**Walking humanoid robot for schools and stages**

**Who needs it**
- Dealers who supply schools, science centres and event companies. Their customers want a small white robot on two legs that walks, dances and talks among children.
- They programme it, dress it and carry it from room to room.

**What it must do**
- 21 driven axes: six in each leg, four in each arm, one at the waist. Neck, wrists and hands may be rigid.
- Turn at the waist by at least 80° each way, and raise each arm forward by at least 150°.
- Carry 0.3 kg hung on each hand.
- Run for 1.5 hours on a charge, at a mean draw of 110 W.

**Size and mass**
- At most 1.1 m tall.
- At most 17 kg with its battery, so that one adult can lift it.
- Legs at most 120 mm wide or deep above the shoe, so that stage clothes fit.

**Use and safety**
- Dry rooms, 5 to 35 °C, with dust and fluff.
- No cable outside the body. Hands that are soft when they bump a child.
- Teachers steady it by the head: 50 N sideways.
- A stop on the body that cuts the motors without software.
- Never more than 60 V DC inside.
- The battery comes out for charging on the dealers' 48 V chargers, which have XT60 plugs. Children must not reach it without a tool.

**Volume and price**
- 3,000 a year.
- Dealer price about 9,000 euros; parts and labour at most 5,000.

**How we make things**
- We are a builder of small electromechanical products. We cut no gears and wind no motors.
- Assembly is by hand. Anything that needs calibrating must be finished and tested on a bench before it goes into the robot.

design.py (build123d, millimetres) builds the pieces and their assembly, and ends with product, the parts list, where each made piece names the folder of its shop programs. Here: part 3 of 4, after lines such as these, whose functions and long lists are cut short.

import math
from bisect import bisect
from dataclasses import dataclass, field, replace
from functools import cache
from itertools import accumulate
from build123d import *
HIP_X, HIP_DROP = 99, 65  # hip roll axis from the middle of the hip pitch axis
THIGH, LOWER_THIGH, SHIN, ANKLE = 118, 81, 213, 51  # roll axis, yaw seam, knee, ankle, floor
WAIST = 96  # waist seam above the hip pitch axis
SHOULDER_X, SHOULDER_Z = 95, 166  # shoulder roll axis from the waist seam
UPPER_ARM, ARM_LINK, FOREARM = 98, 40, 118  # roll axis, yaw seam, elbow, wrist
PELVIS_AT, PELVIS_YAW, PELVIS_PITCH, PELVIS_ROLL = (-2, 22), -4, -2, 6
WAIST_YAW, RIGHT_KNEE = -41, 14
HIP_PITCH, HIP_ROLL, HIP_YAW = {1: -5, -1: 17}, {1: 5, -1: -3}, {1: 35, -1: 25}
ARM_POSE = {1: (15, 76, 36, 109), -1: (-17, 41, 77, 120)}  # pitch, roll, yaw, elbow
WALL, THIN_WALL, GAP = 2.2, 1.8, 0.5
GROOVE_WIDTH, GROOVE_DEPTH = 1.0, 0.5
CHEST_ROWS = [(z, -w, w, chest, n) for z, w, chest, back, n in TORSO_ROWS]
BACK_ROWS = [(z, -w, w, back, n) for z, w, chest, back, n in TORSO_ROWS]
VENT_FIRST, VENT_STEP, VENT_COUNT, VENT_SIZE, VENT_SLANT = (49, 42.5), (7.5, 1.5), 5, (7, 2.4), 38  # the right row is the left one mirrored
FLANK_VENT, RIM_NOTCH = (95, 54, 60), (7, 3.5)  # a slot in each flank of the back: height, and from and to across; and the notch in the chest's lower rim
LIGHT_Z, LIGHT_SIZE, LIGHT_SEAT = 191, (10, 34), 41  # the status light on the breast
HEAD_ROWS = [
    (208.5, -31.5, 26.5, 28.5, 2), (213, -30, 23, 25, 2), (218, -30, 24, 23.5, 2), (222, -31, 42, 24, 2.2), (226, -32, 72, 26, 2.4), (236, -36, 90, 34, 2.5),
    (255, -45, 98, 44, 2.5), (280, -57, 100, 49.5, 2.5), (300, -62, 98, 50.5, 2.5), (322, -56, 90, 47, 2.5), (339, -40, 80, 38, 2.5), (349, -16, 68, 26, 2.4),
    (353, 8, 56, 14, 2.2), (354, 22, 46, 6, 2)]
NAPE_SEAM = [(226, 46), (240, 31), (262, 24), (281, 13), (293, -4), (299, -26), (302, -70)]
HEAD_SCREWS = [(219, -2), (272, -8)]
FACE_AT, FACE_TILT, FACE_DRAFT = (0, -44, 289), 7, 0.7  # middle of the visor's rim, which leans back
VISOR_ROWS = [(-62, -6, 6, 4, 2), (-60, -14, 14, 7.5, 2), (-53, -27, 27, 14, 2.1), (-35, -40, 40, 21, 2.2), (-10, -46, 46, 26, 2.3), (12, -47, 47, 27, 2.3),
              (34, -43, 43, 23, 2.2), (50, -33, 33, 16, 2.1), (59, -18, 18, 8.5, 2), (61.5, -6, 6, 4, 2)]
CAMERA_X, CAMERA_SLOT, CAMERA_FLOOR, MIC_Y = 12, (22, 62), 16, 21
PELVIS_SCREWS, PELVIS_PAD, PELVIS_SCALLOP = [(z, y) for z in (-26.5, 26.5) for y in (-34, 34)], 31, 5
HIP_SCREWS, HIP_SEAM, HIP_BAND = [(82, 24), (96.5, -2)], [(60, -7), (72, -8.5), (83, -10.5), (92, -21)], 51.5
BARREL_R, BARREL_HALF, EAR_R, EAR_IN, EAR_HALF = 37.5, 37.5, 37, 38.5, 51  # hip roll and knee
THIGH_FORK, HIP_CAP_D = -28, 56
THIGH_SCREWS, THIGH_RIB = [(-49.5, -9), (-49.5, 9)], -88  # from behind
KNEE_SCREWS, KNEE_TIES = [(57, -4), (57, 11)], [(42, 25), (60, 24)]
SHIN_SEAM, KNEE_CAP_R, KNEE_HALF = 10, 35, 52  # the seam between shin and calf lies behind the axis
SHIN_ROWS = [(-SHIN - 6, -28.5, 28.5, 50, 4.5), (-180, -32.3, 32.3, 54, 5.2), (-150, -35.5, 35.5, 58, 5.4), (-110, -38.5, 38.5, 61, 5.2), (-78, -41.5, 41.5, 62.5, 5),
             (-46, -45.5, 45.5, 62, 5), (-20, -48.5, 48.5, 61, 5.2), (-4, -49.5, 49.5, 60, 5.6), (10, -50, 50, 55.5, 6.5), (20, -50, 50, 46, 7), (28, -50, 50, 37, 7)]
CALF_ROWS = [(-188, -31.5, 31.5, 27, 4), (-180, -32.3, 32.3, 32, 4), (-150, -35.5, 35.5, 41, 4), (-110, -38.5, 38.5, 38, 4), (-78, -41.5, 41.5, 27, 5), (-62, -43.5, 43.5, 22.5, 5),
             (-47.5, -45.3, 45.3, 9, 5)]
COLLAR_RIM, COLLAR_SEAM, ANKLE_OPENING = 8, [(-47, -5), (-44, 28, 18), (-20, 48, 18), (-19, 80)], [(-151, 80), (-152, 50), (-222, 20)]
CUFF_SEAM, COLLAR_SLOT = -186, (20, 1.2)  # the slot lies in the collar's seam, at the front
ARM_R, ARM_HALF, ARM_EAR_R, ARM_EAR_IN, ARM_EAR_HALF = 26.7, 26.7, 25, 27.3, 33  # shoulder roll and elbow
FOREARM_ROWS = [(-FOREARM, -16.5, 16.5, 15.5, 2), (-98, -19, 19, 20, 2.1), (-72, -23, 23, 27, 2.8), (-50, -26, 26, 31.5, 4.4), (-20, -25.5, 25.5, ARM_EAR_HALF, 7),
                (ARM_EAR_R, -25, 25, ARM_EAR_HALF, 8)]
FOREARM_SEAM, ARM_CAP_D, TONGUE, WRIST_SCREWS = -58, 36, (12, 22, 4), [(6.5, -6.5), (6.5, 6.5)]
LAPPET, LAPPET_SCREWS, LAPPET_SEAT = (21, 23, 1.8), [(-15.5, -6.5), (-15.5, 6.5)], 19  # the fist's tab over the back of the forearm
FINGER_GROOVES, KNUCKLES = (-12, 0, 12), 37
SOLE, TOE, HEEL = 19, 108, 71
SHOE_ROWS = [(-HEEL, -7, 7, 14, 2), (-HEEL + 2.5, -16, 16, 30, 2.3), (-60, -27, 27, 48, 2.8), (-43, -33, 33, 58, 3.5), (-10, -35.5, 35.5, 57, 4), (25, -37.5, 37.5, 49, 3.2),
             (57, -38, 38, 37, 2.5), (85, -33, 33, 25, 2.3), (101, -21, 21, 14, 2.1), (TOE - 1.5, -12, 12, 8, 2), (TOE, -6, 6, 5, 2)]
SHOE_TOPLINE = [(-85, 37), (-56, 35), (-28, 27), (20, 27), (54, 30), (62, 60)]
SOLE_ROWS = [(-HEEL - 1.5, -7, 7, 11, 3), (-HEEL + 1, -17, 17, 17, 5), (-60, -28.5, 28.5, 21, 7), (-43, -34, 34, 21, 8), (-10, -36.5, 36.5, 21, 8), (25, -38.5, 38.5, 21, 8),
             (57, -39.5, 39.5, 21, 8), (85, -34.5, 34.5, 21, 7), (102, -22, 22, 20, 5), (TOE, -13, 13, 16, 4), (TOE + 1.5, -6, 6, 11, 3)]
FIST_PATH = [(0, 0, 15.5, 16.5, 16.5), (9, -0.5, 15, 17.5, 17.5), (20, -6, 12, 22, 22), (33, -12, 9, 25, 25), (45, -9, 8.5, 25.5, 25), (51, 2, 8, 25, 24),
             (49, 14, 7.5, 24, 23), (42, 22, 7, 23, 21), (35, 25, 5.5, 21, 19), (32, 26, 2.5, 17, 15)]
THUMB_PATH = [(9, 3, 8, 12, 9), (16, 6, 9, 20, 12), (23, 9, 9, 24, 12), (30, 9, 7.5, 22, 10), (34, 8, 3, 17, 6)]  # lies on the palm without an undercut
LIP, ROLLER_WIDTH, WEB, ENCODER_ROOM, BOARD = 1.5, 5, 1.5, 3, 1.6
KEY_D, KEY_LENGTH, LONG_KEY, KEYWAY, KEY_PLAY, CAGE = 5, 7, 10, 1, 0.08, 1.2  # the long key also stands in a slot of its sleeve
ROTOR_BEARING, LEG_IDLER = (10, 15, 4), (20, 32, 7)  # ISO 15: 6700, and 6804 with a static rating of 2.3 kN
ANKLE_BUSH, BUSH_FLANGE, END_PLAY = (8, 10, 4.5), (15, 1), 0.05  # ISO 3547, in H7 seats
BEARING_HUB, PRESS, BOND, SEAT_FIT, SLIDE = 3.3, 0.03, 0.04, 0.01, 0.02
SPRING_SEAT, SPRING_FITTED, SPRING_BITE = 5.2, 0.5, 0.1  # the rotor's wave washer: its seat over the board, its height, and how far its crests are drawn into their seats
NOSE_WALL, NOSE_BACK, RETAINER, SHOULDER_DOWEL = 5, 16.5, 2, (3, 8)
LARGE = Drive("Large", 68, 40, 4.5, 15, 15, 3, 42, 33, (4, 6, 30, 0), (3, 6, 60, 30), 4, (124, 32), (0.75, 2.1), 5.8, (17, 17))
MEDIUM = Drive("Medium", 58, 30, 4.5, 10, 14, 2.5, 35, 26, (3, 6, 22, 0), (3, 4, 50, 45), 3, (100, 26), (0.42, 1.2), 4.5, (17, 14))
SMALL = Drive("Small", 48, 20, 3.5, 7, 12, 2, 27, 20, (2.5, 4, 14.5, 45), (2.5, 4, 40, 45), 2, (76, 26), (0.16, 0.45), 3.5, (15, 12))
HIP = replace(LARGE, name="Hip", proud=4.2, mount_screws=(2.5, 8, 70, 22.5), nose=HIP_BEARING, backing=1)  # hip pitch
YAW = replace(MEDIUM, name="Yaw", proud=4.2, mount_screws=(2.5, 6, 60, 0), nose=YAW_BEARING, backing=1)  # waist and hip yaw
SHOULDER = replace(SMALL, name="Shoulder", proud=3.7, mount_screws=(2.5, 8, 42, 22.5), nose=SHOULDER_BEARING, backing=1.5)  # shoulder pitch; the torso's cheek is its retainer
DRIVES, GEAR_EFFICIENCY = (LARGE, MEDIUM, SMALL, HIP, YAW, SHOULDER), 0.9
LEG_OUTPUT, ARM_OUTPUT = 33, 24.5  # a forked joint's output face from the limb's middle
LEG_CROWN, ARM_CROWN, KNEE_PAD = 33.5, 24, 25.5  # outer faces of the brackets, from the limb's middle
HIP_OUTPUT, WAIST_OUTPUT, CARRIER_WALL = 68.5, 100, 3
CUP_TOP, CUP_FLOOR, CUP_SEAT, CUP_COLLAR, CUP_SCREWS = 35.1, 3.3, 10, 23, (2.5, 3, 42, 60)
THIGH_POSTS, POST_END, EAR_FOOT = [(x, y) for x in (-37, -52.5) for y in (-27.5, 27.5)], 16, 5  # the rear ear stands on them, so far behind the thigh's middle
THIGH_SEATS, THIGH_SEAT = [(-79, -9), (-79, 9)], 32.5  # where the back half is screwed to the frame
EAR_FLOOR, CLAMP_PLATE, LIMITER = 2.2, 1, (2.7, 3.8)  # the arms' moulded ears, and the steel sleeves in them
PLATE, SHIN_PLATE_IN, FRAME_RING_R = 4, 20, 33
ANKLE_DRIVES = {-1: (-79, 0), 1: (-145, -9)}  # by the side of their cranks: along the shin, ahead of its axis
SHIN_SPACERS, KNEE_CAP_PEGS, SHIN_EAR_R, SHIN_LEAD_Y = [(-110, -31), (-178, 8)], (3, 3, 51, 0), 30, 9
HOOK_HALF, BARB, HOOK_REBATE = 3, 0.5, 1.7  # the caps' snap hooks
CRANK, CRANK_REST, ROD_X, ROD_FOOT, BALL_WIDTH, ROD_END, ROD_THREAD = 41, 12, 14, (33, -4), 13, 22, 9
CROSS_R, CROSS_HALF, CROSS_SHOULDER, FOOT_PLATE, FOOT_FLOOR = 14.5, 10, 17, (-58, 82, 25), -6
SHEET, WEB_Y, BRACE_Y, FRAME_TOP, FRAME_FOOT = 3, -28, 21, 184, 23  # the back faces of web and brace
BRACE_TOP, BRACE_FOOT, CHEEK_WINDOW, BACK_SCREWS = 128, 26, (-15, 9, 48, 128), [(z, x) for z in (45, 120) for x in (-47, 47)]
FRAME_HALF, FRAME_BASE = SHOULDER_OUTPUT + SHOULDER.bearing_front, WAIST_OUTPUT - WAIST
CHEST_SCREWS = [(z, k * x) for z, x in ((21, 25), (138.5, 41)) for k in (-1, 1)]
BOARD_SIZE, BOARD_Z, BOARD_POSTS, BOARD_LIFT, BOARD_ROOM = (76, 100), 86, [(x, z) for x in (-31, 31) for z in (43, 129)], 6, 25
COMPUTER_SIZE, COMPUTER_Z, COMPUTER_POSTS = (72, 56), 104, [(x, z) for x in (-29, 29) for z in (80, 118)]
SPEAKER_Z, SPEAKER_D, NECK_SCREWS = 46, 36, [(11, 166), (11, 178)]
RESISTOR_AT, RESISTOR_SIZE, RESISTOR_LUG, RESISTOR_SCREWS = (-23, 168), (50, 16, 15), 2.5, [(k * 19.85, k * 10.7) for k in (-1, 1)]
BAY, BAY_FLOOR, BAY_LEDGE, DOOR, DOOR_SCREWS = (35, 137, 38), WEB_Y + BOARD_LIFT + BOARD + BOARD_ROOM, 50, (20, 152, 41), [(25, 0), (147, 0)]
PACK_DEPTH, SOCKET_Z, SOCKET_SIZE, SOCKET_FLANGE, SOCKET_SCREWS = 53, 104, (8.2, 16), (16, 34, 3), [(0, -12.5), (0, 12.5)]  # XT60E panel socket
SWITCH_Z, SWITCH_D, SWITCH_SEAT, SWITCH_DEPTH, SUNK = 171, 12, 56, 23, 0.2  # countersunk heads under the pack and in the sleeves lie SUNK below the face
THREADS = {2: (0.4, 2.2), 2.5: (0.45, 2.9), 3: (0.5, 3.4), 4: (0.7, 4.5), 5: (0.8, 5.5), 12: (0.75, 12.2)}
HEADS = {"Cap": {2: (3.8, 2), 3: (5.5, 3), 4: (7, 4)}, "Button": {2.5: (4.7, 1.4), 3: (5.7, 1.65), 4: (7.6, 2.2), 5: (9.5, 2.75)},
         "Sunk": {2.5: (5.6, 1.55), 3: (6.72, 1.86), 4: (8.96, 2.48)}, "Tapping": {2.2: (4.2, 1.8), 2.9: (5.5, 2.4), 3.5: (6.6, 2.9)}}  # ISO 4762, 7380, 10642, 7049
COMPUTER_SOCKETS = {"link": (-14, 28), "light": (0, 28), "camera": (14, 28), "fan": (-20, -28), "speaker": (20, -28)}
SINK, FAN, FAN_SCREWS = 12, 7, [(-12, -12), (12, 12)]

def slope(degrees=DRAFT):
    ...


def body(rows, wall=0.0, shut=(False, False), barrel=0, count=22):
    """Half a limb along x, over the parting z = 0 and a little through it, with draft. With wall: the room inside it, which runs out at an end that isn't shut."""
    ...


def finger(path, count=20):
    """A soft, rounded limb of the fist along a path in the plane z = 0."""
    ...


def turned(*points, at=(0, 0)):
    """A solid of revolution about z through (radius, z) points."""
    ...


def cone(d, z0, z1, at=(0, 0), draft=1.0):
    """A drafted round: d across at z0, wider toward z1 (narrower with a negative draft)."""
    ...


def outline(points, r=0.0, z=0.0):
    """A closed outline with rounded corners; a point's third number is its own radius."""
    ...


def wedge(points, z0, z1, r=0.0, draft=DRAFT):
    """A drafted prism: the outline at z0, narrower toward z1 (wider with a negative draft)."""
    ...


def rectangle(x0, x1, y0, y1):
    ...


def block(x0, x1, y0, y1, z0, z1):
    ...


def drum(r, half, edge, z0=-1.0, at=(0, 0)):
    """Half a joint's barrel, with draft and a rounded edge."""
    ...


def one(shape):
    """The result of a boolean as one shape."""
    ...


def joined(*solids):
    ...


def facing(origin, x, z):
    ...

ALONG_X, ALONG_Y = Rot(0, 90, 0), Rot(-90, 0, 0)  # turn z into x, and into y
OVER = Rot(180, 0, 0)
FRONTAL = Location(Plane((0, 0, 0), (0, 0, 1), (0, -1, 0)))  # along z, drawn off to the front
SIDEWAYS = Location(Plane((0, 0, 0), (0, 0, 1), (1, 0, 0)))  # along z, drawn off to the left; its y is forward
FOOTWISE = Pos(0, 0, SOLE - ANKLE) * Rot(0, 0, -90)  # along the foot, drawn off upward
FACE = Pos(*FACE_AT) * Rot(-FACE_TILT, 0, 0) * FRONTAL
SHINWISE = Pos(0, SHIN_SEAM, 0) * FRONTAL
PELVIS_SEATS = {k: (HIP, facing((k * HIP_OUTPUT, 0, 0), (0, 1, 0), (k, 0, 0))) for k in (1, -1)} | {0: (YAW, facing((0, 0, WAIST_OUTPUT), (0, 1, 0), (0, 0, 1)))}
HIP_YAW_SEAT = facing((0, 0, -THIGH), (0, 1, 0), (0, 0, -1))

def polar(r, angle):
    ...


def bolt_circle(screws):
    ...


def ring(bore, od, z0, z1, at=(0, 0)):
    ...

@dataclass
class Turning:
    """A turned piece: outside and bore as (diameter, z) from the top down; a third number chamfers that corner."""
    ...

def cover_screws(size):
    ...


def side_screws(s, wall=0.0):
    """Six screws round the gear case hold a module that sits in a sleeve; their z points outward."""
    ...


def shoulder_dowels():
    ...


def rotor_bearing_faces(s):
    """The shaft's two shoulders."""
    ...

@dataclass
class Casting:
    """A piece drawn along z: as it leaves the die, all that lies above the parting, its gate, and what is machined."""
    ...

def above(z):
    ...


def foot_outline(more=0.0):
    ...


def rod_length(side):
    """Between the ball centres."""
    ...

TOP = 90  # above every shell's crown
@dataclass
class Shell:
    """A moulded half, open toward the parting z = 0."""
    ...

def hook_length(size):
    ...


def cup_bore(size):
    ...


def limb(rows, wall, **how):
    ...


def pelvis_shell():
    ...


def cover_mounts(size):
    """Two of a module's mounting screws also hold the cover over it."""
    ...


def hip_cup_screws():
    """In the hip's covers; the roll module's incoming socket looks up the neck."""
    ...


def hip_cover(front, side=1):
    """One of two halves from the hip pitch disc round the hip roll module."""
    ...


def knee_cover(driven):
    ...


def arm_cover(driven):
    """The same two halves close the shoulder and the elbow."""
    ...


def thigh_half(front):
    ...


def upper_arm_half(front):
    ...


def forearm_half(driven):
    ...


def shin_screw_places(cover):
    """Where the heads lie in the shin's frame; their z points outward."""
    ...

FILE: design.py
def shin_shell(cover):
    """The collar under the knee and the shin cover are cut from one body; the calf closes it from behind."""
    shell = limb(CALF_ROWS, WALL, count=18) if cover == "calf" else limb(SHIN_ROWS, WALL, count=30)
    across = lambda line, x, shift=0.0: Plane.XZ * wedge([*[(a + shift, *rest) for a, *rest in line], (x, line[-1][1]), (x, line[0][1])], -70, 70, draft=0)
    if cover == "collar":
        notch = lambda more: wedge(rectangle(COLLAR_RIM - more, 60, -EAR_IN - more, EAR_IN + more), 20, TOP, 6 + more, -0.7)
        vault = lambda r, half: Plane.XZ * wedge([(-r - 1, -5), (-r - 0.1, SHIN_SEAM + r, r), (r + 0.1, SHIN_SEAM + r, r), (r + 1, -5)], -half, half, draft=0)
        shell.inside.append(notch(WALL))
        shell.outside += [across(COLLAR_SEAM, -240, 0.2), notch(0)]
        seam, (wide, tall) = COLLAR_SEAM[2][0], COLLAR_SLOT
        shell.outside.append(wedge(rectangle(seam - 1, seam + GAP + tall, -wide / 2, wide / 2), 56, TOP, 0.5, -1))
        shell.cored += [vault(KNEE_CAP_R + GAP, 70), vault(BARREL_R + 1.2, EAR_IN + 1)]
    if cover == "shin":
        shell.room.append(across(COLLAR_SEAM, 40, -0.2))
        shell.groove([(CUFF_SEAM, -40), (CUFF_SEAM, 40)], body(SHIN_ROWS, GROOVE_DEPTH, count=30))
        shell.outside.append(across(ANKLE_OPENING, -240))
    head, hole = HEADS["Sunk"][2.5][0] / 2, THREADS[2.5][1] / 2
    pin = turned((0, -3), (hole, -3), (hole, hole - head), (head + 0.1, 0.1), (head + 0.1, 60), (0, 60))
    for place in shin_screw_places(cover):
        own = (SHINWISE * (OVER if cover == "calf" else Pos(0, 0, 0))).inverse() * place
        shell.slides.setdefault("+Y" if own.position.Y > 0 else "-Y", []).append(own * pin)
    return shell


def shoulder_hole():
    return Pos(SHOULDER_Z, 0, 0) * ALONG_Y * ring(0, 2 * ARM_R + 3, -80, 80)


def light_window(more, low, draft=-1):
    tall, wide = (v / 2 + more for v in LIGHT_SIZE)
    return wedge(rectangle(LIGHT_Z - tall, LIGHT_Z + tall, -wide, wide), low, 70, tall - 1, draft)


def chest():
    shell = limb(CHEST_ROWS, WALL, count=40)
    shell.room.append(shoulder_hole())
    shell.inside.append(light_window(1.5, LIGHT_SEAT))
    shell.outside += [light_window(0, LIGHT_SEAT - 1), wedge(rectangle(-3, RIM_NOTCH[1], -RIM_NOTCH[0] / 2, RIM_NOTCH[0] / 2), 42, TOP, 1, -1)]
    long, wide = VENT_SIZE
    for k in (-1, 1):
        for n in range(VENT_COUNT):
            place = Pos(VENT_FIRST[0] + n * VENT_STEP[0], k * (VENT_FIRST[1] + n * VENT_STEP[1]), 0) * Rot(0, 0, k * VENT_SLANT)
            shell.outside.append(place * wedge(rectangle(-long / 2, long / 2, 0.2 - wide / 2, wide / 2 - 0.2), 44, TOP, 0.9, -1))
    for at in CHEST_SCREWS:
        shell.screw_boss(at, SHEET - WEB_Y, 3.5, 26 if at[0] < BOARD_Z else 30, draft=0.6)
    return shell


def door_outline(more=0.0):
    low, high, half = DOOR
    return rectangle(low - more, high + more, -half - more, half + more)


def back_shell():
    """The battery bay is a pocket in it"""
    shell = limb(BACK_ROWS, WALL, count=40)
    shell.room.append(shoulder_hole())
    low, high, half = BAY
    for features, more in ((shell.inside, WALL), (shell.outside, 0)):
        features.append(wedge(rectangle(low - more, high + more, -half - more, half + more), BAY_FLOOR + WALL - more, TOP, 3 + more, -0.7))
        features.append(wedge(door_outline(more), BAY_LEDGE - more, TOP, 12 + more, -1))
    (z, near, far), slit = FLANK_VENT, VENT_SIZE[1] / 2 - 0.3
    shell.outside += [wedge(rectangle(z - slit, z + slit, k * near, k * far), 26, TOP, 0.8, -1) for k in (-1, 1)]
    tall, wide = (v + 0.4 for v in SOCKET_SIZE)
    shell.outside.append(wedge(rectangle(SOCKET_Z - tall / 2, SOCKET_Z + tall / 2, -wide / 2, wide / 2), BAY_FLOOR - 0.5, BAY_FLOOR + WALL + 0.5, draft=0))
    for z, x in BACK_SCREWS:  # a rib ties each well to the bay
        shell.screw_well((z, x), BRACE_Y, "Button", 3, 2.5)
        shell.inside.append(wedge(rectangle(z - 0.6, z + 0.6, math.copysign(half, x), x), BRACE_Y + 1, TOP, draft=-0.6))
    head, hole, seat = HEADS["Sunk"][2.5][0] / 2, THREADS[2.5][1] / 2, BAY_FLOOR + WALL - SUNK
    for at in [(SOCKET_Z + z, x) for z, x in SOCKET_SCREWS]:
        shell.outside.append(turned((0, BAY_FLOOR - 1), (hole, BAY_FLOOR - 1), (hole, seat - head + hole), (head + 0.4, seat + 0.4), (0, seat + 0.4), at=at))
    for at in DOOR_SCREWS:  # for brass inserts, as the door comes off at every charge
        shell.inside.append(cone(8, BAY_LEDGE - 6, BAY_LEDGE, at))
        shell.outside.append(cone(3.9, BAY_LEDGE - 7, BAY_LEDGE + 1, at, 0.3))
    shell.inside.append(cone(SWITCH_D + 8, SWITCH_SEAT - WALL, TOP, (SWITCH_Z, 0)))
    shell.outside.append(turned((0, SWITCH_SEAT - 3), (SWITCH_D / 2 + 0.1, SWITCH_SEAT - 3), (SWITCH_D / 2 + 0.1, SWITCH_SEAT), (SWITCH_D / 2 + 2, SWITCH_SEAT), (SWITCH_D / 2 + 3, TOP), (0, TOP), at=(SWITCH_Z, 0)))
    return shell.mirrored()


def battery_door():
    """z = 0 is the ledge that it lies on"""
    shell, down = limb(BACK_ROWS, WALL, count=40), Pos(0, 0, -BAY_LEDGE)
    shell.outer = one(down * shell.outer & wedge(door_outline(-0.2), -1, 40, 11.8, 1))
    shell.room = [one(down * shell.room[0] & wedge(door_outline(-2), -2, 40, 10, 1))]
    for at in DOOR_SCREWS:
        shell.screw_well(at, 0, "Button", 3)
    for x in (BAY[0] + 25, BAY[1] - 25):  # ribs that keep the pack in its socket
        shell.inside.append(wedge(rectangle(x - 0.6, x + 0.6, -24, 24), BAY_FLOOR + WALL + PACK_DEPTH - BAY_LEDGE, 40, draft=-0.7))
    return shell


def face_plane(inset=0.0):
    """All ahead of the head's face, in the visor's frame; the face has draft to both sides."""
    ridge = VISOR_ROWS[5][2] * slope(FACE_DRAFT) - inset - 0.1
    return Plane.YZ * wedge([(-80, ridge - 80 * slope(FACE_DRAFT)), (0, ridge), (80, ridge - 80 * slope(FACE_DRAFT)), (80, TOP), (-80, TOP)], -120, 120, draft=0)


def head_half(left):
    shell, face = limb(HEAD_ROWS, WALL, shut=(False, True), count=48), SIDEWAYS.inverse() * FACE
    shell.outer = one(shell.outer.cut(face * face_plane()))
    shell.room = [one(shell.room[0].cut(face * face_plane(WALL))), face * wedge([(-56, -7), (-56, 7), (-30, 22), (25, 22), (40, 0), (25, -22), (-30, -22)], -6, 4, 4, 0)]
    shell.groove(NAPE_SEAM, body(HEAD_ROWS, GROOVE_DEPTH, (False, True), count=48))
    for at in HEAD_SCREWS:
        shell.screw_well(at, SHEET / 2, "Tapping", 2.9, 2 if left else 8, pilot=not left)
    shell.gate = (0, -1)
    return shell if left else shell.mirrored()


def visor():
    shell = limb(VISOR_ROWS, THIN_WALL, shut=(True, True), count=26)
    shell.room.append(one(block(-80, 80, -70, 70, -3, 3).cut(face_plane())))
    tall, wide = CAMERA_SLOT
    for features, more in ((shell.inside, THIN_WALL), (shell.outside, 0)):
        features.append(wedge(rectangle(CAMERA_X - tall / 2 - more, CAMERA_X + tall / 2 + more, -wide / 2 - more, wide / 2 + more), CAMERA_FLOOR - more, 40, 9 + more, -4))
    shell.outside += [cone(d, CAMERA_FLOOR - 3, CAMERA_FLOOR + 1, (CAMERA_X, y)) for y, d in ((0, 9), (-MIC_Y, 2), (MIC_Y, 2))]
    return shell


def shoe():
    shell = limb(SHOE_ROWS, WALL, shut=(True, True), count=36)
    shell.outside.append(Plane.XZ * wedge([SHOE_TOPLINE[0], *[(*p, 30) for p in SHOE_TOPLINE[1:-2]], (*SHOE_TOPLINE[-2], 9), SHOE_TOPLINE[-1], (64, TOP), (-85, TOP)], -60, 60, draft=0))
    return shell


def sole():
    """Drawn off downward: its z = 0 is its top."""
    return Shell(one(body(SOLE_ROWS, count=30).cut(above(SOLE))), [wedge(foot_outline(0.1), -FOOT_FLOOR, -2, 18.1, -1)])


def cap(d, size):
    """Closes a driven ear; z = 0 is its seat. Two hooks snap under the cup's rim."""
    r, arm, catch = d / 2, cup_bore(size) / 2 - 0.25, -hook_length(size)
    crown, back = (2.5, arm - 1) if size is LARGE else (1.5, arm - 0.95)
    barbed = turned((back - 0.1, 0.5), (arm, 0.5), (arm, catch), (arm + BARB, catch), (arm + BARB, catch - 0.3), (arm - 0.1, catch - 1.5), (back, catch - 1.5))
    hooks = barbed & wedge(rectangle(-HOOK_HALF, HOOK_HALF, -r, r), 0.5, catch - 2, draft=1)
    raw = joined(turned((0, crown), (r - 0.8, crown), (r - 0.05, crown - 0.8), (r, 0), (0, 0)), *hooks.solids())
    slide = one(block(-HOOK_HALF - 1, HOOK_HALF + 1, 0, 80, catch - 3, 0).cut(cone(2 * arm - 0.8, 1, catch - 4)).cut(raw))
    return Casting(raw, above(0), gate=((1, 0), 0), slides={"+Y": slide, "-Y": slide.mirror(Plane.XZ)})


def knee_cap():
    """z = 0 is the inner face of the shin frame's ear, which it hides. Three pegs place it, and two hooks snap over the ear's rim."""
    high, r = KNEE_HALF - EAR_IN, SHIN_EAR_R
    shell = Shell(drum(KNEE_CAP_R, high, 2.5), [drum(KNEE_CAP_R - 2, high - 2, 0.6, -2), wedge(rectangle(-45, -12, -r - 0.6, r + 0.6), -3, 8)])
    shell.inside += [turned((0, 0.5), (1.1, 0.5), (1.4, 1), (1.43, PLATE), (1.9, PLATE), (2, high), (0, high), at=p) for p in bolt_circle(KNEE_CAP_PEGS)]
    barb = [(r - BARB, HOOK_REBATE - BARB), (r + 0.3, 0.1), (r + 1.2, 0.1), (r + 1.35, high), (r - BARB - 0.15, high)]
    hook = one(Plane.YZ * wedge(barb, -9, 9, draft=0) & wedge(rectangle(-HOOK_HALF, HOOK_HALF, 0, 40), 0, high + 1, draft=-1))
    notch = Plane.YZ * wedge([(r - 2.5, HOOK_REBATE), (r + 0.1, HOOK_REBATE), (r + 0.1, PLATE + 0.1), (r - 2.5, PLATE + 0.1)], -80, HOOK_HALF + 1, draft=0)
    shell.inside += [hook, hook.mirror(Plane.XZ)]
    shell.slides["-X"], shell.gate = [notch, notch.mirror(Plane.XZ)], (1, 0)
    return shell

def cuff(*stations):
    """The taper of the forearm's end, in the fist's frame; a station is a place along the arm and what is added all round."""
    (x0, _, wide, high, _), (x1, _, wider, higher, _) = FOREARM_ROWS[:2]
    grown = lambda a, b, x, more: a + (b - a) * min(x, 0) / (x0 - x1) + 0.4 + more
    ovals = [[Vector(x, c * grown(high, higher, x, more), s * grown(wide, wider, x, more)) for c, s in (polar(1, a) for a in range(75, 435, 20))] for x, more in stations]
    return Solid.make_loft([Wire([Edge.make_spline(points, periodic=True, parameters=list(range(19)))]) for points in ovals], ruled=True)


@cache
def fist():
    """The right fist: x along the arm from the wrist, y toward the palm, z toward the thumb."""
    long, wide, thick = TONGUE
    socket = ALONG_X * wedge(rectangle(-wide / 2 - 0.05, wide / 2 + 0.05, -thick - 0.05, thick + 0.05), long + 0.5, -1, 0.4, -0.5)
    pins = [Pos(x, 0, z) * ALONG_Y * turned((0, thick - 1), (1.2, thick - 1), (1.2, 10), (2.4, 10), (2.4, 70), (0, 70)) for x, z in WRIST_SCREWS]
    under = finger([(x, y, *(v - 2 * GROOVE_DEPTH for v in sizes)) for x, y, *sizes in FIST_PATH])
    fingers = [(KNUCKLES, -40), (100, -40), (100, 40), (KNUCKLES, 40), (KNUCKLES, 24), *(row[:2] for row in FIST_PATH[7:3:-1]), (KNUCKLES, -11)]
    grooves = [one(wedge(fingers, z - GROOVE_WIDTH, z + GROOVE_WIDTH, draft=0).cut(under)) for z in FINGER_GROOVES]
    reach, across, skin = LAPPET
    lappet = one(cuff((5, -0.5), (0, skin), (-reach - 1, skin)) & wedge(rectangle(-reach, 15, -across / 2, across / 2), -8, -30, 7))
    forearm = cuff((0, 0), (-50, 0))
    seats = [turned((0, -14), (1.2, -14), (1.25, -LAPPET_SEAT), (2.4, -LAPPET_SEAT), (2.5, -24), (0, -24), at=p) for p in LAPPET_SCREWS]
    raw = one(joined(one(finger(FIST_PATH).cut(*grooves)), finger(THUMB_PATH, 10), one(lappet.cut(forearm, *seats))).cut(socket, *pins))
    wrist = joined(socket, forearm)
    comb = one(wedge(fingers, FINGER_GROOVES[0] - 3, FINGER_GROOVES[-1] + 3, draft=0).cut(raw))
    return Casting(raw, above(0), gate=((1, 0), 0), slides={"+Y": joined(*[one(p.cut(socket)) for p in pins], block(0, 13, 69, 75, -12, 12)), "-X": wrist, "+X": comb})


def make_right_fist():
    return fist().part()


def make_left_fist():
    return fist().mirrored(Plane.XY).part()


def make_pelvis_shell():
    return pelvis_shell().part()


@cache
def make_left_hip_front():
    return hip_cover(True).part()


@cache
def make_left_hip_back():
    return hip_cover(False).part()


def make_right_hip_front():
    left = make_left_hip_front()
    with BuildPart() as cover:
        mirror(left, Plane.XZ)
    return cover.part


def make_right_hip_back():
    left = make_left_hip_back()
    with BuildPart() as cover:
        mirror(left, Plane.XZ)
    return cover.part


def make_thigh_front():
    return thigh_half(True).part()


def make_thigh_back():
    return thigh_half(False).part()


def make_hip_cap():
    return cap(HIP_CAP_D, LARGE).part()


def make_knee_drive_cover():
    return knee_cover(True).part()


def make_knee_idler_cover():
    return knee_cover(False).part()


def make_knee_cap():
    return knee_cap().part()


def make_knee_collar():
    return shin_shell("collar").part()


def make_shin_cover():
    return shin_shell("shin").part()


def make_calf_cover():
    return shin_shell("calf").part()


def make_shoe():
    return shoe().part()


def make_sole():
    return sole().part()


def make_chest():
    return chest().part()


def make_back():
    return back_shell().part()


def make_battery_door():
    return battery_door().part()


def make_head_left():
    return head_half(True).part()


def make_head_right():
    return head_half(False).part()


def make_visor():
    return visor().part()


def make_arm_drive_cover():
    return arm_cover(True).part()


def make_arm_idler_cover():
    return arm_cover(False).part()


def make_upper_arm_front():
    return upper_arm_half(True).part()


def make_upper_arm_back():
    return upper_arm_half(False).part()


def make_forearm_drive_half():
    return forearm_half(True).part()


def make_forearm_idler_half():
    return forearm_half(False).part()


def make_arm_cap():
    return cap(ARM_CAP_D, SMALL).part()


# ================================================================ bought parts
def make_screw(kind, d, length):
    across, high = HEADS[kind][d]
    r, tip = across / 2, 0.8 * d if kind == "Tapping" else 0.12 * d
    head = {"Cap": [(d / 2, 0), (r, 0), (r, high), (0, high)], "Sunk": [(d / 2, -high), (r, 0), (0, 0)]}.get(kind, [(d / 2, 0), (r, 0), (r, 0.3 * high), (0.55 * r, high), (0, high)])
    with BuildPart() as screw:
        with BuildSketch(Plane.XZ):
            Polygon((0, -length), (max(d / 2 - tip, 0.1 * d), -length), (d / 2, tip - length), *head, align=None)
        revolve(axis=Axis.Z)
        with BuildSketch(Plane.XY.offset(head[-1][1])):
            RegularPolygon(0.38 * d, 6)
        extrude(amount=-0.55 * high, mode=Mode.SUBTRACT)
    return screw.part


def make_dowel(d, length, edge=0.0):
    with BuildPart() as pin:
        Cylinder(d / 2, length, align=(Align.CENTER, Align.CENTER, Align.MIN))
        chamfer(pin.edges().filter_by(GeomType.CIRCLE), edge or 0.1 * d)
    return pin.part


def make_nut(d, flats, high):
    with BuildPart() as nut:
        with BuildSketch():
            RegularPolygon(flats / 2, 6, major_radius=False)
            Circle(d / 2, mode=Mode.SUBTRACT)
        extrude(amount=high)
    return nut.part


SHORT_M = 3  # both threads, major diameter
SHORT_PITCH = 0.5  # thread pitch
SHORT_L = 6  # length of the hexagon, the height that it gives
SHORT_STUD = 6  # stud length
SHORT_AF = 5.5  # width across flats
SHORT_DEPTH = 4.5  # female thread depth


def make_short_standoff():
    up, down = (Align.CENTER, Align.CENTER, Align.MIN), (Align.CENTER, Align.CENTER, Align.MAX)
    with BuildPart() as standoff:
        Cylinder(0.59 * SHORT_AF, SHORT_L, align=up)
        chamfer(standoff.edges().filter_by(GeomType.CIRCLE), 0.08 * SHORT_AF)  # turned ends, which cut the hexagon's corners
        with BuildSketch():
            RegularPolygon(SHORT_AF / 2, 6, major_radius=False, rotation=30)
        extrude(amount=SHORT_L, mode=Mode.INTERSECT)
        with Locations((0, 0, SHORT_L)):
            Cylinder(SHORT_M / 2, SHORT_DEPTH, align=down, mode=Mode.SUBTRACT)  # female thread, at its major diameter
        Cylinder(SHORT_M / 2 - 0.65 * SHORT_PITCH, 1.5 * SHORT_PITCH, align=down)  # undercut
        with Locations((0, 0, -1.5 * SHORT_PITCH)):
            Cylinder(SHORT_M / 2, SHORT_STUD - 1.5 * SHORT_PITCH, align=down)  # stud
        chamfer(standoff.edges().group_by(Axis.Z)[0], 0.6 * SHORT_PITCH)
    return standoff.part


def make_ankle_bush():
    """As pressed in; z = 0 is the underside of its flange."""
    (bore, od, length), (flange, thick) = ANKLE_BUSH, BUSH_FLANGE
    return Turning([(flange, thick), (flange, 0), (od + PRESS, 0), (od + PRESS, -length, 0.3)], [(bore + 0.04, thick, 0.5), (bore + 0.04, -length)]).part()


def make_rod_end_eye():
    with BuildPart() as eye:
        Cylinder(7.5, 5, rotation=(0, 90, 0))
        add(turned((0, 6), (2.4, 6), (2.4, 8), (3.8, 12), (3.8, ROD_END), (2.5, ROD_END), (2.5, ROD_END - ROD_THREAD - 1), (0, ROD_END - ROD_THREAD - 1)))
        Sphere(5.55, rotation=(0, 90, 0), mode=Mode.SUBTRACT)
    return eye.part


def make_rod_end_ball():
    """With its two necked spacers."""
    half = BALL_WIDTH / 2
    with BuildPart() as ball:
        Sphere(5.5)
        add(turned((0, -half), (4.5, -half), (4.5, 0.4 - half), (3.4, 1.1 - half), (3.4, half - 1.1), (4.5, half - 0.4), (4.5, half), (0, half)))
        Hole(2.52)
    return ball.part


def socket_outline(more=0.0):
    """Two cut corners key the XT60 against going in reversed."""
    x, y = (v / 2 + more for v in SOCKET_SIZE)
    return outline([(-x, -y), (x, -y), (x, y - 2.6), (x - 2.6, y), (2.6 - x, y), (-x, y - 2.6)])


def make_battery_pack():
    """Thirteen 18650 cells lie across its case in three layers; its two-pole plug is the pocket in its floor"""
    low, high, half = BAY
    with BuildPart() as pack:
        with BuildSketch(), Locations(((low + high) / 2, 0)):
            RectangleRounded(high - low - 0.6, 2 * half - 0.6, 3)
        extrude(amount=PACK_DEPTH)
        chamfer(pack.edges().group_by(Axis.Z)[-1], 2.5)
        extrude(Pos(SOCKET_Z, 0) * socket_outline(0.05), 7, dir=(0, 0, 1), mode=Mode.SUBTRACT)
        with BuildSketch(Plane.XY.offset(PACK_DEPTH)), Locations(((low + high) / 2, 0)), GridLocations(high - low - 17, 0, 2, 1):
            RectangleRounded(8, 30, 3)  # finger grips
        extrude(amount=-8, mode=Mode.SUBTRACT)
    return pack.part


def make_battery_socket():
    tall, wide, thick = SOCKET_FLANGE
    with BuildPart() as socket:
        with BuildSketch(Plane.XY.offset(-WALL)):
            RectangleRounded(tall, wide, 4)
            with Locations(*SOCKET_SCREWS):
                Circle(1.25, mode=Mode.SUBTRACT)
        extrude(amount=-thick)
        extrude(Pos(0, 0, -WALL) * socket_outline(), WALL + 7, dir=(0, 0, 1))
        with Locations((0, 0, 7)), GridLocations(0, 7.2, 1, 2):
            Hole(2, 6)
    return socket.part


def make_power_switch():
    r = SWITCH_D / 2
    with BuildPart() as switch:
        add(turned((0, -18), (r - 1, -18), (r - 1, -12), (r, -12), (r, 0), (r + 1, 0), (r + 1, 0.7), (r + 0.2, 1.5), (r - 1.5, 1.5), (r - 1.5, 1.8), (0, 1.8)))
        with BuildSketch(Plane.XY.offset(-SWITCH_DEPTH)), GridLocations(0, 5, 1, 2):
            Rectangle(2.2, 0.5)
        extrude(amount=5)
    return switch.part


def make_computer():
    """A carrier board with its processor under a finned heat sink, and five sockets along its edges."""
    with BuildPart() as computer:
        with BuildSketch():
            RectangleRounded(*COMPUTER_SIZE, 3)
            with Locations(*[(x, z - COMPUTER_Z) for x, z in COMPUTER_POSTS]):
                Circle(1.6, mode=Mode.SUBTRACT)
        extrude(amount=BOARD)
        with BuildSketch(Plane.XY.offset(BOARD)):
            Rectangle(40, 36)
            with Locations(*[(x, y - math.copysign(3, y)) for x, y in COMPUTER_SOCKETS.values()]):
                Rectangle(12, 6)
        extrude(amount=5.5)
        with BuildSketch(Plane.XY.offset(BOARD)), GridLocations(4, 0, 9, 1):
            Rectangle(1.2, 36)
        extrude(amount=SINK)
        with BuildSketch(Plane.XY.offset(BOARD)), Locations(*FAN_SCREWS):
            Circle(2.8)
        extrude(amount=SINK)
        with Locations(*[(*p, BOARD + SINK) for p in FAN_SCREWS]):
            Hole(1.5, 7)
    return computer.part


def make_fan():
    with BuildPart() as fan:
        with BuildSketch():
            RectangleRounded(30, 30, 3)
            Circle(14, mode=Mode.SUBTRACT)
            Circle(7.5)
            with PolarLocations(10.8, 7):
                Rectangle(8.6, 1.2, rotation=25)
            with GridLocations(24, 24, 2, 2):
                Circle(1.6, mode=Mode.SUBTRACT)
        extrude(amount=FAN)
    return fan.part


def make_camera():
    """Lens and two microphones on one bar; z = 0 is its front."""
    with BuildPart() as camera:
        with BuildSketch():
            RectangleRounded(16, 2 * MIC_Y + 10, 3)
        extrude(amount=-8)
        Cylinder(4.2, 2.4, align=(Align.CENTER, Align.CENTER, Align.MIN))
        with GridLocations(0, 2 * MIC_Y, 1, 2):
            Hole(0.8, 1)
    return camera.part


def make_status_light():
    """Its diffuser lies flush with the chest, in whose frame it is drawn."""
    with BuildPart() as light:
        add(light_window(-0.05, LIGHT_SEAT, 0))
        add(body(CHEST_ROWS, count=40), mode=Mode.INTERSECT)
        with BuildSketch(Plane.XY.offset(LIGHT_SEAT)), Locations((LIGHT_Z - 0.5, 0)):
            RectangleRounded(LIGHT_SIZE[0] + 1, LIGHT_SIZE[1] + 3, 4)
        extrude(amount=-3)
    return light.part


def make_brake_resistor():
    """Finned, with two lugs; its four leads leave one end."""
    long, wide, high = RESISTOR_SIZE
    with BuildPart() as resistor:
        Box(long, wide, high, align=(Align.CENTER, Align.CENTER, Align.MIN))
        with Locations((0, 0, high)), GridLocations(0, 3, 1, 5):
            Box(long, 1.4, 3, mode=Mode.SUBTRACT)
        with BuildSketch(), Locations(*RESISTOR_SCREWS):
            RectangleRounded(10, 8, 1)
            Circle(1.6, mode=Mode.SUBTRACT)
        extrude(amount=RESISTOR_LUG)
    return resistor.part


def make_speaker():
    with BuildPart() as speaker:
        r = SPEAKER_D / 2
        add(turned((0, -5), (9, -5), (9, -2.5), (r - 3.5, 0), (r, 0), (r, 2.5), (r - 1.5, 2.5), (5, 0.5), (0, 1.5)))
    return speaker.part


# ================================================================ skeleton
SIDES = {1: "left", -1: "right"}
PELVIS_TURN = Rot(0, 0, PELVIS_YAW) * Rot(PELVIS_PITCH, PELVIS_ROLL, 0)
STANDING_LEG = (PELVIS_TURN * Rot(-HIP_PITCH[-1], 0, 0) * Pos(-HIP_X, 0, -HIP_DROP) * Rot(0, HIP_ROLL[-1], 0) * Pos(0, 0, -THIGH - LOWER_THIGH)
                * Rot(0, 0, -HIP_YAW[-1]) * Rot(RIGHT_KNEE, 0, 0) * Pos(0, 0, -SHIN))
frames = {"pelvis": Pos(*PELVIS_AT, ANKLE - STANDING_LEG.position.Z) * PELVIS_TURN}
joints = []


def point(frame, *p):
    return [round(v, 4) for v in (frame * Pos(*p)).position]


def way(frame, *v):
    return [round(c, 7) for c in (frame * Pos(*v)).position - frame.position]


def hinge(name, on, moves, at, axis, angle, limits=None):
    """A hinge and the frame of the link that it moves; limits count from standing straight."""
    base = frames[on] * Pos(*at)
    frames[moves] = base * Location((0, 0, 0), axis, angle)
    joints.append({"name": name, "type": "hinge", "on": on, "moves": moves, "at": point(base, 0, 0, 0), "axis": way(base, *axis)})
    if limits:
        joints[-1]["range"] = [round(v - angle, 2) for v in limits]


hinge("waist", "pelvis", "torso", (0, 0, WAIST), (0, 0, 1), WAIST_YAW, (-90, 90))
for k, s in SIDES.items():
    hinge(f"{s} hip pitch", "pelvis", f"{s} hip", (0, 0, 0), (-1, 0, 0), HIP_PITCH[k], (-90, 120))
    hinge(f"{s} hip roll", f"{s} hip", f"{s} thigh", (k * HIP_X, 0, -HIP_DROP), (0, -k, 0), HIP_ROLL[k], (-20, 70))
    hinge(f"{s} hip yaw", f"{s} thigh", f"{s} lower thigh", (0, 0, -THIGH), (0, 0, k), HIP_YAW[k], (-60, 60))
    knee = frames[f"{s} lower thigh"] * Pos(0, 0, -LOWER_THIGH)
    back, up = way(knee, 0, 1, 0)[2], way(knee, 0, 0, 1)[2]
    bend = math.degrees(math.acos((knee.position.Z - ANKLE) / SHIN / math.hypot(back, up)) - math.atan2(back, up)) if k > 0 else RIGHT_KNEE
    hinge(f"{s} knee", f"{s} lower thigh", f"{s} shin", (0, 0, -LOWER_THIGH), (1, 0, 0), bend, (0, 130))
    plumb = way(frames[f"{s} shin"].inverse(), 0, 0, 1)
    hinge(f"{s} ankle pitch", f"{s} shin", f"{s} cross", (0, 0, -SHIN), (-1, 0, 0), math.degrees(math.atan2(plumb[1], plumb[2])), (-30, 45))
    hinge(f"{s} ankle roll", f"{s} cross", f"{s} foot", (0, 0, 0), (0, 1, 0), math.degrees(math.asin(plumb[0])), (-20, 20))
    pitch, roll, yaw, elbow = ARM_POSE[k]
    hinge(f"{s} shoulder pitch", "torso", f"{s} shoulder", (k * SHOULDER_X, 0, SHOULDER_Z), (-1, 0, 0), pitch, (-80, 170))
    hinge(f"{s} shoulder roll", f"{s} shoulder", f"{s} upper arm", (0, 0, 0), (0, -k, 0), roll, (-10, 110))
    joints[-1]["after"] = {f"{s} shoulder pitch": 110 - pitch}  # the arm swings inward only when raised; hanging, it lies against the chest
    hinge(f"{s} arm yaw", f"{s} upper arm", f"{s} lower arm", (0, 0, -UPPER_ARM), (0, 0, k), yaw, (-90, 90))
    hinge(f"{s} elbow", f"{s} lower arm", f"{s} forearm", (0, 0, -ARM_LINK), (-1, 0, 0), elbow, (0, 125))


# ================================================================ layout, in the order of assembly
places, bodies, joins, order, couples, drives, loops, modules = {}, {"pelvis": []}, [], [], [], [], [], {}


def copy_of(piece, link, at):
    places.setdefault(piece, []).append(at)
    name = f"{piece}-{len(places[piece])}"
    bodies.setdefault(link, []).append(name)
    return name


def step(names, at, comes, travel, steps=order):
    steps.append({"put": names, "from": way(at, *comes), "travel": travel})


def put(piece, link, at, comes=(0, 0, 1), travel=80, steps=order, on=None, by="press"):
    """One copy, which comes from that side of its own frame."""
    name = copy_of(piece, link, at)
    step([name], at, comes, travel, steps)
    if on:
        joins.append([name, on, by])
    return name


def screw_name(kind, d, length):
    return f"{kind} screw {'' if kind == 'Tapping' else 'M'}{d:g}x{length:g}"


SCREWS = {}


def screws(screw, link, face, spots=((0, 0),), steps=order, deep=3):
    """Screws into metal, but for the battery door's, are set with thread locker, which the joins don't list"""
    SCREWS[screw_name(*screw)] = screw
    names = [copy_of(screw_name(*screw), link, face * Pos(*p)) for p in spots]
    step(names, face, (0, 0, 1), screw[2] + deep, steps)
    return names[-1]


def bearing(piece, at, outer, inner, comes, steps=order):
    """outer, inner: the link that each ring belongs to."""
    rings = [copy_of(f"{piece} outer ring", outer, at), copy_of(f"{piece} inner ring", inner, at)]
    step(rings, at, (0, 0, comes), 50, steps)
    return rings


def module(joint, s, at, output, speed, comes=(0, 0, -1), steps=order):
    """Builds a joint module aside, and fits it. at places its housing, output its flange."""
    lead = None if joint.endswith(("elbow", "crank")) else "Waist" if joint == "waist" else "Arm" if s.core is SMALL else "Leg"
    j, n, c, own, bench, rear = next(j for j in joints if j["name"] == joint), s.name, s.core.name, [], [], (0, 0, -1)
    fixed, moving, spinning, width = j["on"], j["moves"], f"{joint} rotor", ROTOR_BEARING[2]
    (front, back), core, seat = rotor_bearing_faces(s), at * Pos(0, 0, s.end - s.core.end), at * Pos(0, 0, s.board_seat)

    # All that spins is joined on the bench, the bearings pressed by their inner rings.
    shaft = put(f"{c} rotor shaft", spinning, core, steps=bench)
    rotor = put(f"{c} rotor", spinning, core, steps=bench, on=shaft, by="glue")
    second = bearing("Small ball bearing", at * Pos(0, 0, back - width), fixed, spinning, -1, bench)
    first = bearing("Small ball bearing", at * Pos(0, 0, front), fixed, spinning, 1, bench)
    sun = put(f"{n} sun gear", spinning, at, steps=bench, on=shaft)
    order.append({"group": spinning, "steps": bench})

    case = put(f"{n} housing", fixed, at, steps=own)
    key, length = ("Long key pin", LONG_KEY) if s.sleeved else ("Key pin", KEY_LENGTH)
    put(key, fixed, at * Pos(KEYWAY - KEY_PLAY - length - s.ring_od / 2, 0, s.key_z) * ALONG_X, rear, 15, own, on=case)  # pressed against a gauge in the empty bore
    if s is SHOULDER:
        for spot in shoulder_dowels():
            put("Shoulder dowel", fixed, at * Pos(*spot, s.front + SHEET - SHOULDER_DOWEL[1]), travel=15, steps=own, on=case)
    rollers = bearing(f"{n} output bearing", at * Pos(0, 0, s.bearing_back), fixed, moving, 1 if s.nose else -1, own)
    if s.sleeved:
        put(f"{n} retainer", fixed, at, steps=own)
        screws(("Button", 2.5, 8), fixed, at * Pos(0, 0, s.bearing_front + RETAINER), bolt_circle(s.mount_screws), own)
    ring_gear, carrier = copy_of(f"{n} ring gear", fixed, at), copy_of(f"{n} planet carrier", moving, output)
    step([ring_gear, carrier], at, rear, 60, own)
    flange = put(f"{n} output flange", moving, output, steps=own, on=carrier)
    put("Cable bush", moving, output, travel=10, steps=own, on=flange, by="glue")
    put(f"{c} shield", fixed, core, rear, steps=own, on=case, by="glue")
    stator = put(f"{c} stator", fixed, core, rear, steps=own, on=case, by="glue")
    step([f"@{spinning}"], at, rear, 70, own)  # on a mandrel that stands in the carrier's bore and holds it off the stator
    put("Wave washer", fixed, seat * Pos(0, 0, SPRING_SEAT + SPRING_FITTED) * OVER, travel=30, steps=own)
    cover = put(f"{c} end cover", fixed, core, rear, steps=own)
    hub = put("Encoder hub", spinning, seat, rear, steps=own, on=shaft, by="glue")
    put("Rotor encoder magnet", spinning, seat, rear, steps=own, on=hub, by="glue")
    tube = put(f"{n} cable tube", moving, output, rear, steps=own, on=carrier, by="glue")
    put("Output encoder magnet", moving, output * Pos(0, 0, s.board_seat), rear, steps=own, on=tube, by="glue")
    if s.core is not SMALL:
        put(f"{c} gap pad", fixed, seat, rear, steps=own, on=cover, by="glue")
    board = put(f"{c} driver board", fixed, seat * OVER, steps=own, on=stator, by="solder")
    closed = put("Tube bush", fixed, seat, rear, 15, own, on=board, by="glue")
    if lead:
        closed = put(f"{lead} lead grip", fixed, seat, rear, 15, own, on=closed, by="glue")
    if s is LARGE:
        put("Idler cup", fixed, at, rear, 30, own)
    length, rise = (20, CUP_SEAT) if s is LARGE else (8, 0)
    screws(("Cap", 2, length), fixed, at * Pos(0, 0, s.end - rise) * OVER, [(x, -y) for x, y in cover_screws(s)], own)
    joins.extend([[rollers[0], case, "press"], [ring_gear, case, "press"], [carrier, rollers[1], "press"], [first[1], sun, "press"], [second[1], shaft, "press"]])
    order.append({"group": f"{joint} module", "steps": own})
    step([f"@{joint} module"], at, comes, 75, steps)
    joints.append({"name": spinning, "type": "hinge", "on": fixed, "moves": spinning, "at": point(at, 0, 0, s.stack_front), "axis": j["axis"]})
    couples.append({"follows": spinning, "drive": joint, "ratio": s.ratio, "between": [sun, carrier], "unit": True})
    rated, peak = (round(t * s.ratio * GEAR_EFFICIENCY, 1) for t in s.torque)
    drives.append({"joint": joint, "by": [stator, rotor], "rated": rated, "peak": peak, "speed": round(math.degrees(speed)), "brake": False})
    modules[joint] = {"size": s, "at": at, "output": output, "board": board, "lead": lead, "grip": closed}


def flange_of(bracket, reach, offset=0):
    """Where the output lies that an angle bracket sits on."""
    return bracket * Pos(reach, offset, 0) * Rot(0, -90, 0) * Rot(0, 0, 90)


def bolt_to_output(s, link, output, grip=None, steps=order):
    """Through the link and the flange into the planet carrier; a cast bracket has its own grip and sunk heads."""
    d = s.output_screws[0]
    screws(("Button" if grip else "Sunk", d, {4: 16, 3: 14, 2.5: 12}[d]), link, output * Pos(0, 0, grip or s.grip), bolt_circle(s.output_screws), steps)


def fit_grommet(joint, link, on, grip=None):
    """Slit, it goes round the lead and into the link's cable hole."""
    m = modules[joint]
    m["exit"] = grip or m["size"].grip + 0.1
    m["grommet"] = put(f"{m['lead']} grommet", link, m["output"] * Pos(0, 0, m["exit"]), travel=6, on=on)


def idling(piece, link, parent, at, idler, ear, by):
    """A fork's second ear with its idler, which is set in by its outer ring on the bench, and then slides over its stub."""
    own = []
    half = put(piece, link, at, steps=own)
    joins.append([bearing(idler, ear, link, parent, -1, own)[0], half, by])
    order.append({"group": f"{link} idler", "steps": own})
    step([f"@{link} idler"], ear, (0, 0, 1), 80)


def bolt_ear(piece, link, at):
    """The driven half of an arm, with its sleeves pressed in beforehand."""
    own, output = [], at * Pos(0, 0, ARM_OUTPUT)
    half = put(piece, link, at, steps=own)
    sleeves = [copy_of("Compression limiter", link, output * Pos(*p)) for p in bolt_circle(SMALL.output_screws)]
    step(sleeves, at, (0, 0, 1), 15, own)
    joins.extend([sleeve, half, "press"] for sleeve in sleeves)
    order.append({"group": f"{link} ear", "steps": own})
    step([f"@{link} ear"], at, (0, 0, 1), 80)
    put("Small clamp plate", link, output * Pos(0, 0, EAR_FLOOR), travel=25)
    bolt_to_output(SMALL, link, output, EAR_FLOOR + CLAMP_PLATE)
    return half


def bolt_in_sleeve(s, link, seat, steps=order):
    for at in side_screws(s, CARRIER_WALL - SUNK):
        screws(("Sunk", 4, 8), link, seat * at, steps=steps)


def from_behind(at, z, spots):
    """Face and places for screws that come from the mirrored half."""
    return at * OVER * Pos(0, 0, z), [(x, -y) for x, y in spots]


def hip_frame(k):
    return frames[f"{SIDES[k]} hip"] * facing((k * HIP_X, 0, -HIP_DROP), (-k, 0, 0), (0, -1, 0))


def shoulder_frame(k):
    return frames[f"{SIDES[k]} shoulder"] * facing((0, 0, 0), (-k, 0, 0), (0, -1, 0))


def build_pelvis():
    at = frames["pelvis"]
    put("Pelvis carrier", "pelvis", at * FRONTAL)
    outputs = {k: (f"{s} hip pitch", flange_of(hip_frame(k), HIP_X - HIP_OUTPUT, -k * HIP_DROP), 12) for k, s in SIDES.items()}
    outputs[0] = ("waist", frames["torso"] * Pos(0, 0, FRAME_BASE), 9)
    for k, (joint, output, speed) in outputs.items():
        s, seat = PELVIS_SEATS[k]
        module(joint, s, at * seat, output, speed, (0, 0, 1))
        bolt_in_sleeve(s, "pelvis", at * seat)


def close_pelvis():
    for at in (frames["pelvis"] * FRONTAL, frames["pelvis"] * FRONTAL * OVER):
        put("Pelvis shell", "pelvis", at)
        screws(("Button", 3, 6), "pelvis", at * Pos(0, 0, PELVIS_PAD + 2), PELVIS_SCREWS)


def build_hip(k):
    s, at = SIDES[k], hip_frame(k)
    link = f"{s} hip"
    bracket = put(f"{s.title()} hip bracket", link, at, (-1, 0, 0))
    bolt_to_output(HIP, link, modules[f"{s} hip pitch"]["output"])
    fit_grommet(f"{s} hip pitch", link, bracket)
    module(f"{s} hip roll", LARGE, at * Pos(0, 0, LEG_OUTPUT) * Rot(0, 0, -60 * k), frames[f"{s} thigh"] * FRONTAL * Pos(0, 0, LEG_OUTPUT), 12)
    screws(("Sunk", 3, 10), link, at * Pos(0, 0, LEG_CROWN), [p for p in bolt_circle(LARGE.mount_screws) if p not in cover_mounts(LARGE)])
    covers = frames[link] * facing((0, 0, 0), (k, 0, 0), (0, -1, 0))
    put(f"{s.title()} hip back", link, covers, (0, 0, -1))
    screws(("Sunk", 2.5, 5), link, *from_behind(covers, BARREL_HALF - SUNK, [(x, k * y) for x, y in hip_cup_screws()]))
    put(f"{s.title()} hip front", link, covers)
    screws(("Button", 3, 12), link, at * Pos(0, 0, LEG_CROWN + 2), cover_mounts(LARGE))
    screws(("Tapping", 2.2, 9.5), link, covers * Pos(0, 0, -10), [(x, k * y) for x, y in HIP_SCREWS])


def build_thigh(k):
    s = SIDES[k]
    link, at, knee = f"{s} thigh", frames[f"{s} thigh"] * FRONTAL, frames[f"{s} lower thigh"] * Pos(0, 0, -LOWER_THIGH) * SIDEWAYS
    own, yaw = [], frames[link] * HIP_YAW_SEAT
    frame = put("Thigh frame", link, at, steps=own)
    module(f"{s} hip yaw", YAW, yaw, flange_of(knee, LOWER_THIGH), 9, (0, 0, 1), own)
    bolt_in_sleeve(YAW, link, yaw, own)
    order.append({"group": f"{s} thigh frame", "steps": own})
    step([f"@{s} thigh frame"], at, (0, 0, 1), 80)
    bolt_to_output(LARGE, link, at * Pos(0, 0, LEG_OUTPUT), PLATE + GAP)
    fit_grommet(f"{s} hip roll", link, frame, PLATE + GAP)
    front = put("Thigh front", link, at)
    idling("Thigh ear", link, f"{s} hip", at * OVER, "Leg idler bearing", at * OVER * Pos(0, 0, EAR_IN), "press")
    screws(("Cap", 4, 16), link, *from_behind(at, POST_END + EAR_FOOT, THIGH_POSTS))
    put("Thigh back", link, at, (0, 0, -1))
    screws(("Button", 3, 6), link, *from_behind(at, THIGH_SEAT + 2, THIGH_SEATS))
    screws(("Tapping", 2.9, 13), link, *from_behind(at, -20, THIGH_SCREWS))
    put("Hip cap", link, at * Pos(0, 0, EAR_HALF - 2), on=front, by="snap")

    link = f"{s} lower thigh"
    bracket = put("Knee bracket", link, knee, (-1, 0, 0))
    bolt_to_output(YAW, link, flange_of(knee, LOWER_THIGH))
    fit_grommet(f"{s} hip yaw", link, bracket)
    module(f"{s} knee", LARGE, knee * Pos(0, 0, LEG_OUTPUT), frames[f"{s} shin"] * SIDEWAYS * Pos(0, 0, LEG_OUTPUT), 12)
    screws(("Sunk", 3, 10), link, knee * Pos(0, 0, LEG_CROWN), bolt_circle(LARGE.mount_screws))
    put("Knee drive cover", link, knee)
    screws(("Button", 3, 6), link, knee * Pos(0, 0, KNEE_PAD + 2), KNEE_SCREWS)
    put("Knee idler cover", link, knee, (0, 0, -1))
    screws(("Sunk", 2.5, 5), link, *from_behind(knee, BARREL_HALF - SUNK, bolt_circle(CUP_SCREWS)))
    screws(("Tapping", 2.9, 13), link, *from_behind(knee, -13, KNEE_TIES))


def crank_angle(centre, ball, length):
    """The crank's angle, in the shin frame's own axes, at which its rod reaches the ball on the foot."""
    dx, dy, dz = ball - centre
    reach = math.hypot(dx, dy)
    return math.degrees(math.atan2(dy, dx) - math.acos((reach ** 2 + dz ** 2 + CRANK ** 2 - length ** 2) / (2 * reach * CRANK))) % 360


def build_shin(k):
    s = SIDES[k]
    link, at, foot, cranks, halves = f"{s} shin", frames[f"{s} shin"] * SIDEWAYS, frames[f"{s} foot"] * FOOTWISE, {}, {}
    axis = ANKLE - SOLE

    # The foot, with the ankle cross on its roll pin.
    own, cross_at = [], frames[f"{s} cross"] * SIDEWAYS
    cross = put("Ankle cross", f"{s} cross", cross_at, steps=own)
    roll = [foot * Pos(0, 0, axis) * Rot(0, 90 * e, 0) for e in (-1, 1)]
    for place in roll:
        put("Ankle bush", f"{s} cross", place * Pos(0, 0, CROSS_HALF), travel=20, steps=own, on=cross)
    order.append({"group": f"{s} cross", "steps": own})
    own = []
    plate = put("Foot plate", f"{s} foot", foot, steps=own)
    step([f"@{s} cross"], foot, (0, 0, 1), 40, own)
    put("Roll pin", f"{s} foot", roll[0] * Pos(0, 0, -16), travel=40, steps=own, on=plate)
    order.append({"group": f"{s} foot", "steps": own})

    for side, level, piece in ((1, "lower", "Shin drive frame"), (-1, "upper", "Shin idler frame")):
        steps, turn = order if side > 0 else [], Rot(90 - 90 * side, 0, 0)
        halves[side] = put(piece, link, at, steps=steps)
        if side > 0:
            bolt_to_output(LARGE, link, at * Pos(0, 0, LEG_OUTPUT), PLATE + GAP)
            fit_grommet(f"{s} knee", link, halves[side], PLATE + GAP)
        ball = foot * Pos(ROD_FOOT[0], side * ROD_X, axis + ROD_FOOT[1]) * Rot(-90 * side, 0, 0)
        angle = crank_angle(Vector(*ANKLE_DRIVES[side], side * ROD_X), (at.inverse() * ball).position, rod_length(side))
        x, y = ANKLE_DRIVES[side]
        hinge(f"{s} {level} crank", link, f"{s} {level} crank", (0, -y, x), (-1, 0, 0), 90 - angle, (-44, 34))  # with both cranks together; the ankle's roll limits how far they part
        face = at * Pos(x, y, side * (SHIN_PLATE_IN + MEDIUM.proud))
        output = face * Rot(0, 0, angle) * turn
        module(f"{s} {level} crank", MEDIUM, face * Rot(0, 0, 90) * turn, output, 10, steps=steps)
        screws(("Sunk", 3, 10), link, face * turn * Pos(0, 0, PLATE - MEDIUM.proud), bolt_circle(MEDIUM.mount_screws), steps)
        put("Ankle crank", f"{s} {level} crank", output, steps=steps)
        bolt_to_output(MEDIUM, f"{s} {level} crank", output, PLATE, steps)
        cranks[level] = (side, output * Pos(CRANK, 0, ROD_X - SHIN_PLATE_IN - MEDIUM.proud) * OVER, ball)
        put("Ankle bush", link, at * Pos(-SHIN, 0, 0) * turn * Pos(0, 0, CROSS_SHOULDER) * OVER, travel=20, steps=steps, on=halves[side])
        if side > 0:
            step([f"@{s} foot"], at, (0, 0, -1), 70)
        else:
            idler = bearing("Leg idler bearing", at * OVER * Pos(0, 0, EAR_IN), link, f"{s} lower thigh", -1, steps)
            joins.append([idler[0], halves[side], "press"])
            order.append({"group": f"{s} idler frame", "steps": steps})
            step([f"@{s} idler frame"], at, (0, 0, -1), 75)
    screws(("Cap", 4, 35), link, at * Pos(0, 0, SHIN_PLATE_IN + PLATE), SHIN_SPACERS)

    for level, (side, top, bottom) in cranks.items():
        rod, own, along = f"{s} {level} rod", [], (top.position - bottom.position).normalized()
        across = Vector(way(at, 0, 0, 1))
        low = facing(bottom.position, across - along * across.dot(along), along)
        put("Short push rod" if side > 0 else "Long push rod", rod, low, steps=own)
        for end, ball, owner in ((low, bottom, f"{s} foot"), (low * Pos(0, 0, rod_length(side)) * OVER, top, f"{s} {level} crank")):
            put("Lock nut", rod, end * Pos(0, 0, ROD_END), (0, 0, -1), 20, own)
            step([copy_of("Rod end eye", rod, end), copy_of("Rod end ball", owner, ball)], end, (0, 0, -1), 20, own)
        order.append({"group": rod, "steps": own})
        step([f"@{rod}"], foot, (1, 0, 0), 22)
        for ball, owner in ((top, f"{s} {level} crank"), (bottom, f"{s} foot")):
            screws(("Button", 5, 20), owner, ball * Pos(0, 0, BALL_WIDTH / 2))
        joints.append({"name": rod, "type": "ball", "on": f"{s} {level} crank", "moves": rod, "at": point(top, 0, 0, 0), "axis": list(along)})
        loops.append({"between": [rod, f"{s} foot"], "type": "ball", "at": point(bottom, 0, 0, 0), "axis": way(bottom, 0, 0, 1)})

    for cover, piece in (("collar", "Knee collar"), ("shin", "Shin cover"), ("calf", "Calf cover")):
        put(piece, link, frames[link] * SHINWISE * Rot(180 * (cover == "calf"), 0, 0))
        if cover == "shin":
            order[-1] = {"put": order[-1]["put"], "path": [way(at, 0, 36, 0), way(at, 30, 45, 0)]}
        for place in shin_screw_places(cover):
            screws(("Sunk", 2.5, 6), link, frames[link] * place)
    for side, half in halves.items():
        put("Knee cap", link, at * Rot(90 - 90 * side, 0, 0) * Pos(0, 0, EAR_IN), travel=30, on=half, by="snap")
    upper = put("Shoe", f"{s} foot", foot, (0, 0, -1), 50)
    joins.append([upper, put("Sole", f"{s} foot", foot * OVER, travel=20, on=plate, by="glue"), "glue"])


TORSO = frames["torso"]
WEB_FRONT, WEB_BACK = TORSO * facing((0, WEB_Y - SHEET, 0), (1, 0, 0), (0, -1, 0)), TORSO * facing((0, WEB_Y, 0), (-1, 0, 0), (0, 1, 0))  # their y is up
MAIN_BOARD, COMPUTER = WEB_BACK * Pos(0, BOARD_Z, BOARD_LIFT), WEB_FRONT * Pos(0, COMPUTER_Z, BOARD_LIFT)
BACK, RESISTOR = TORSO * FRONTAL * OVER, WEB_FRONT * Pos(*RESISTOR_AT)
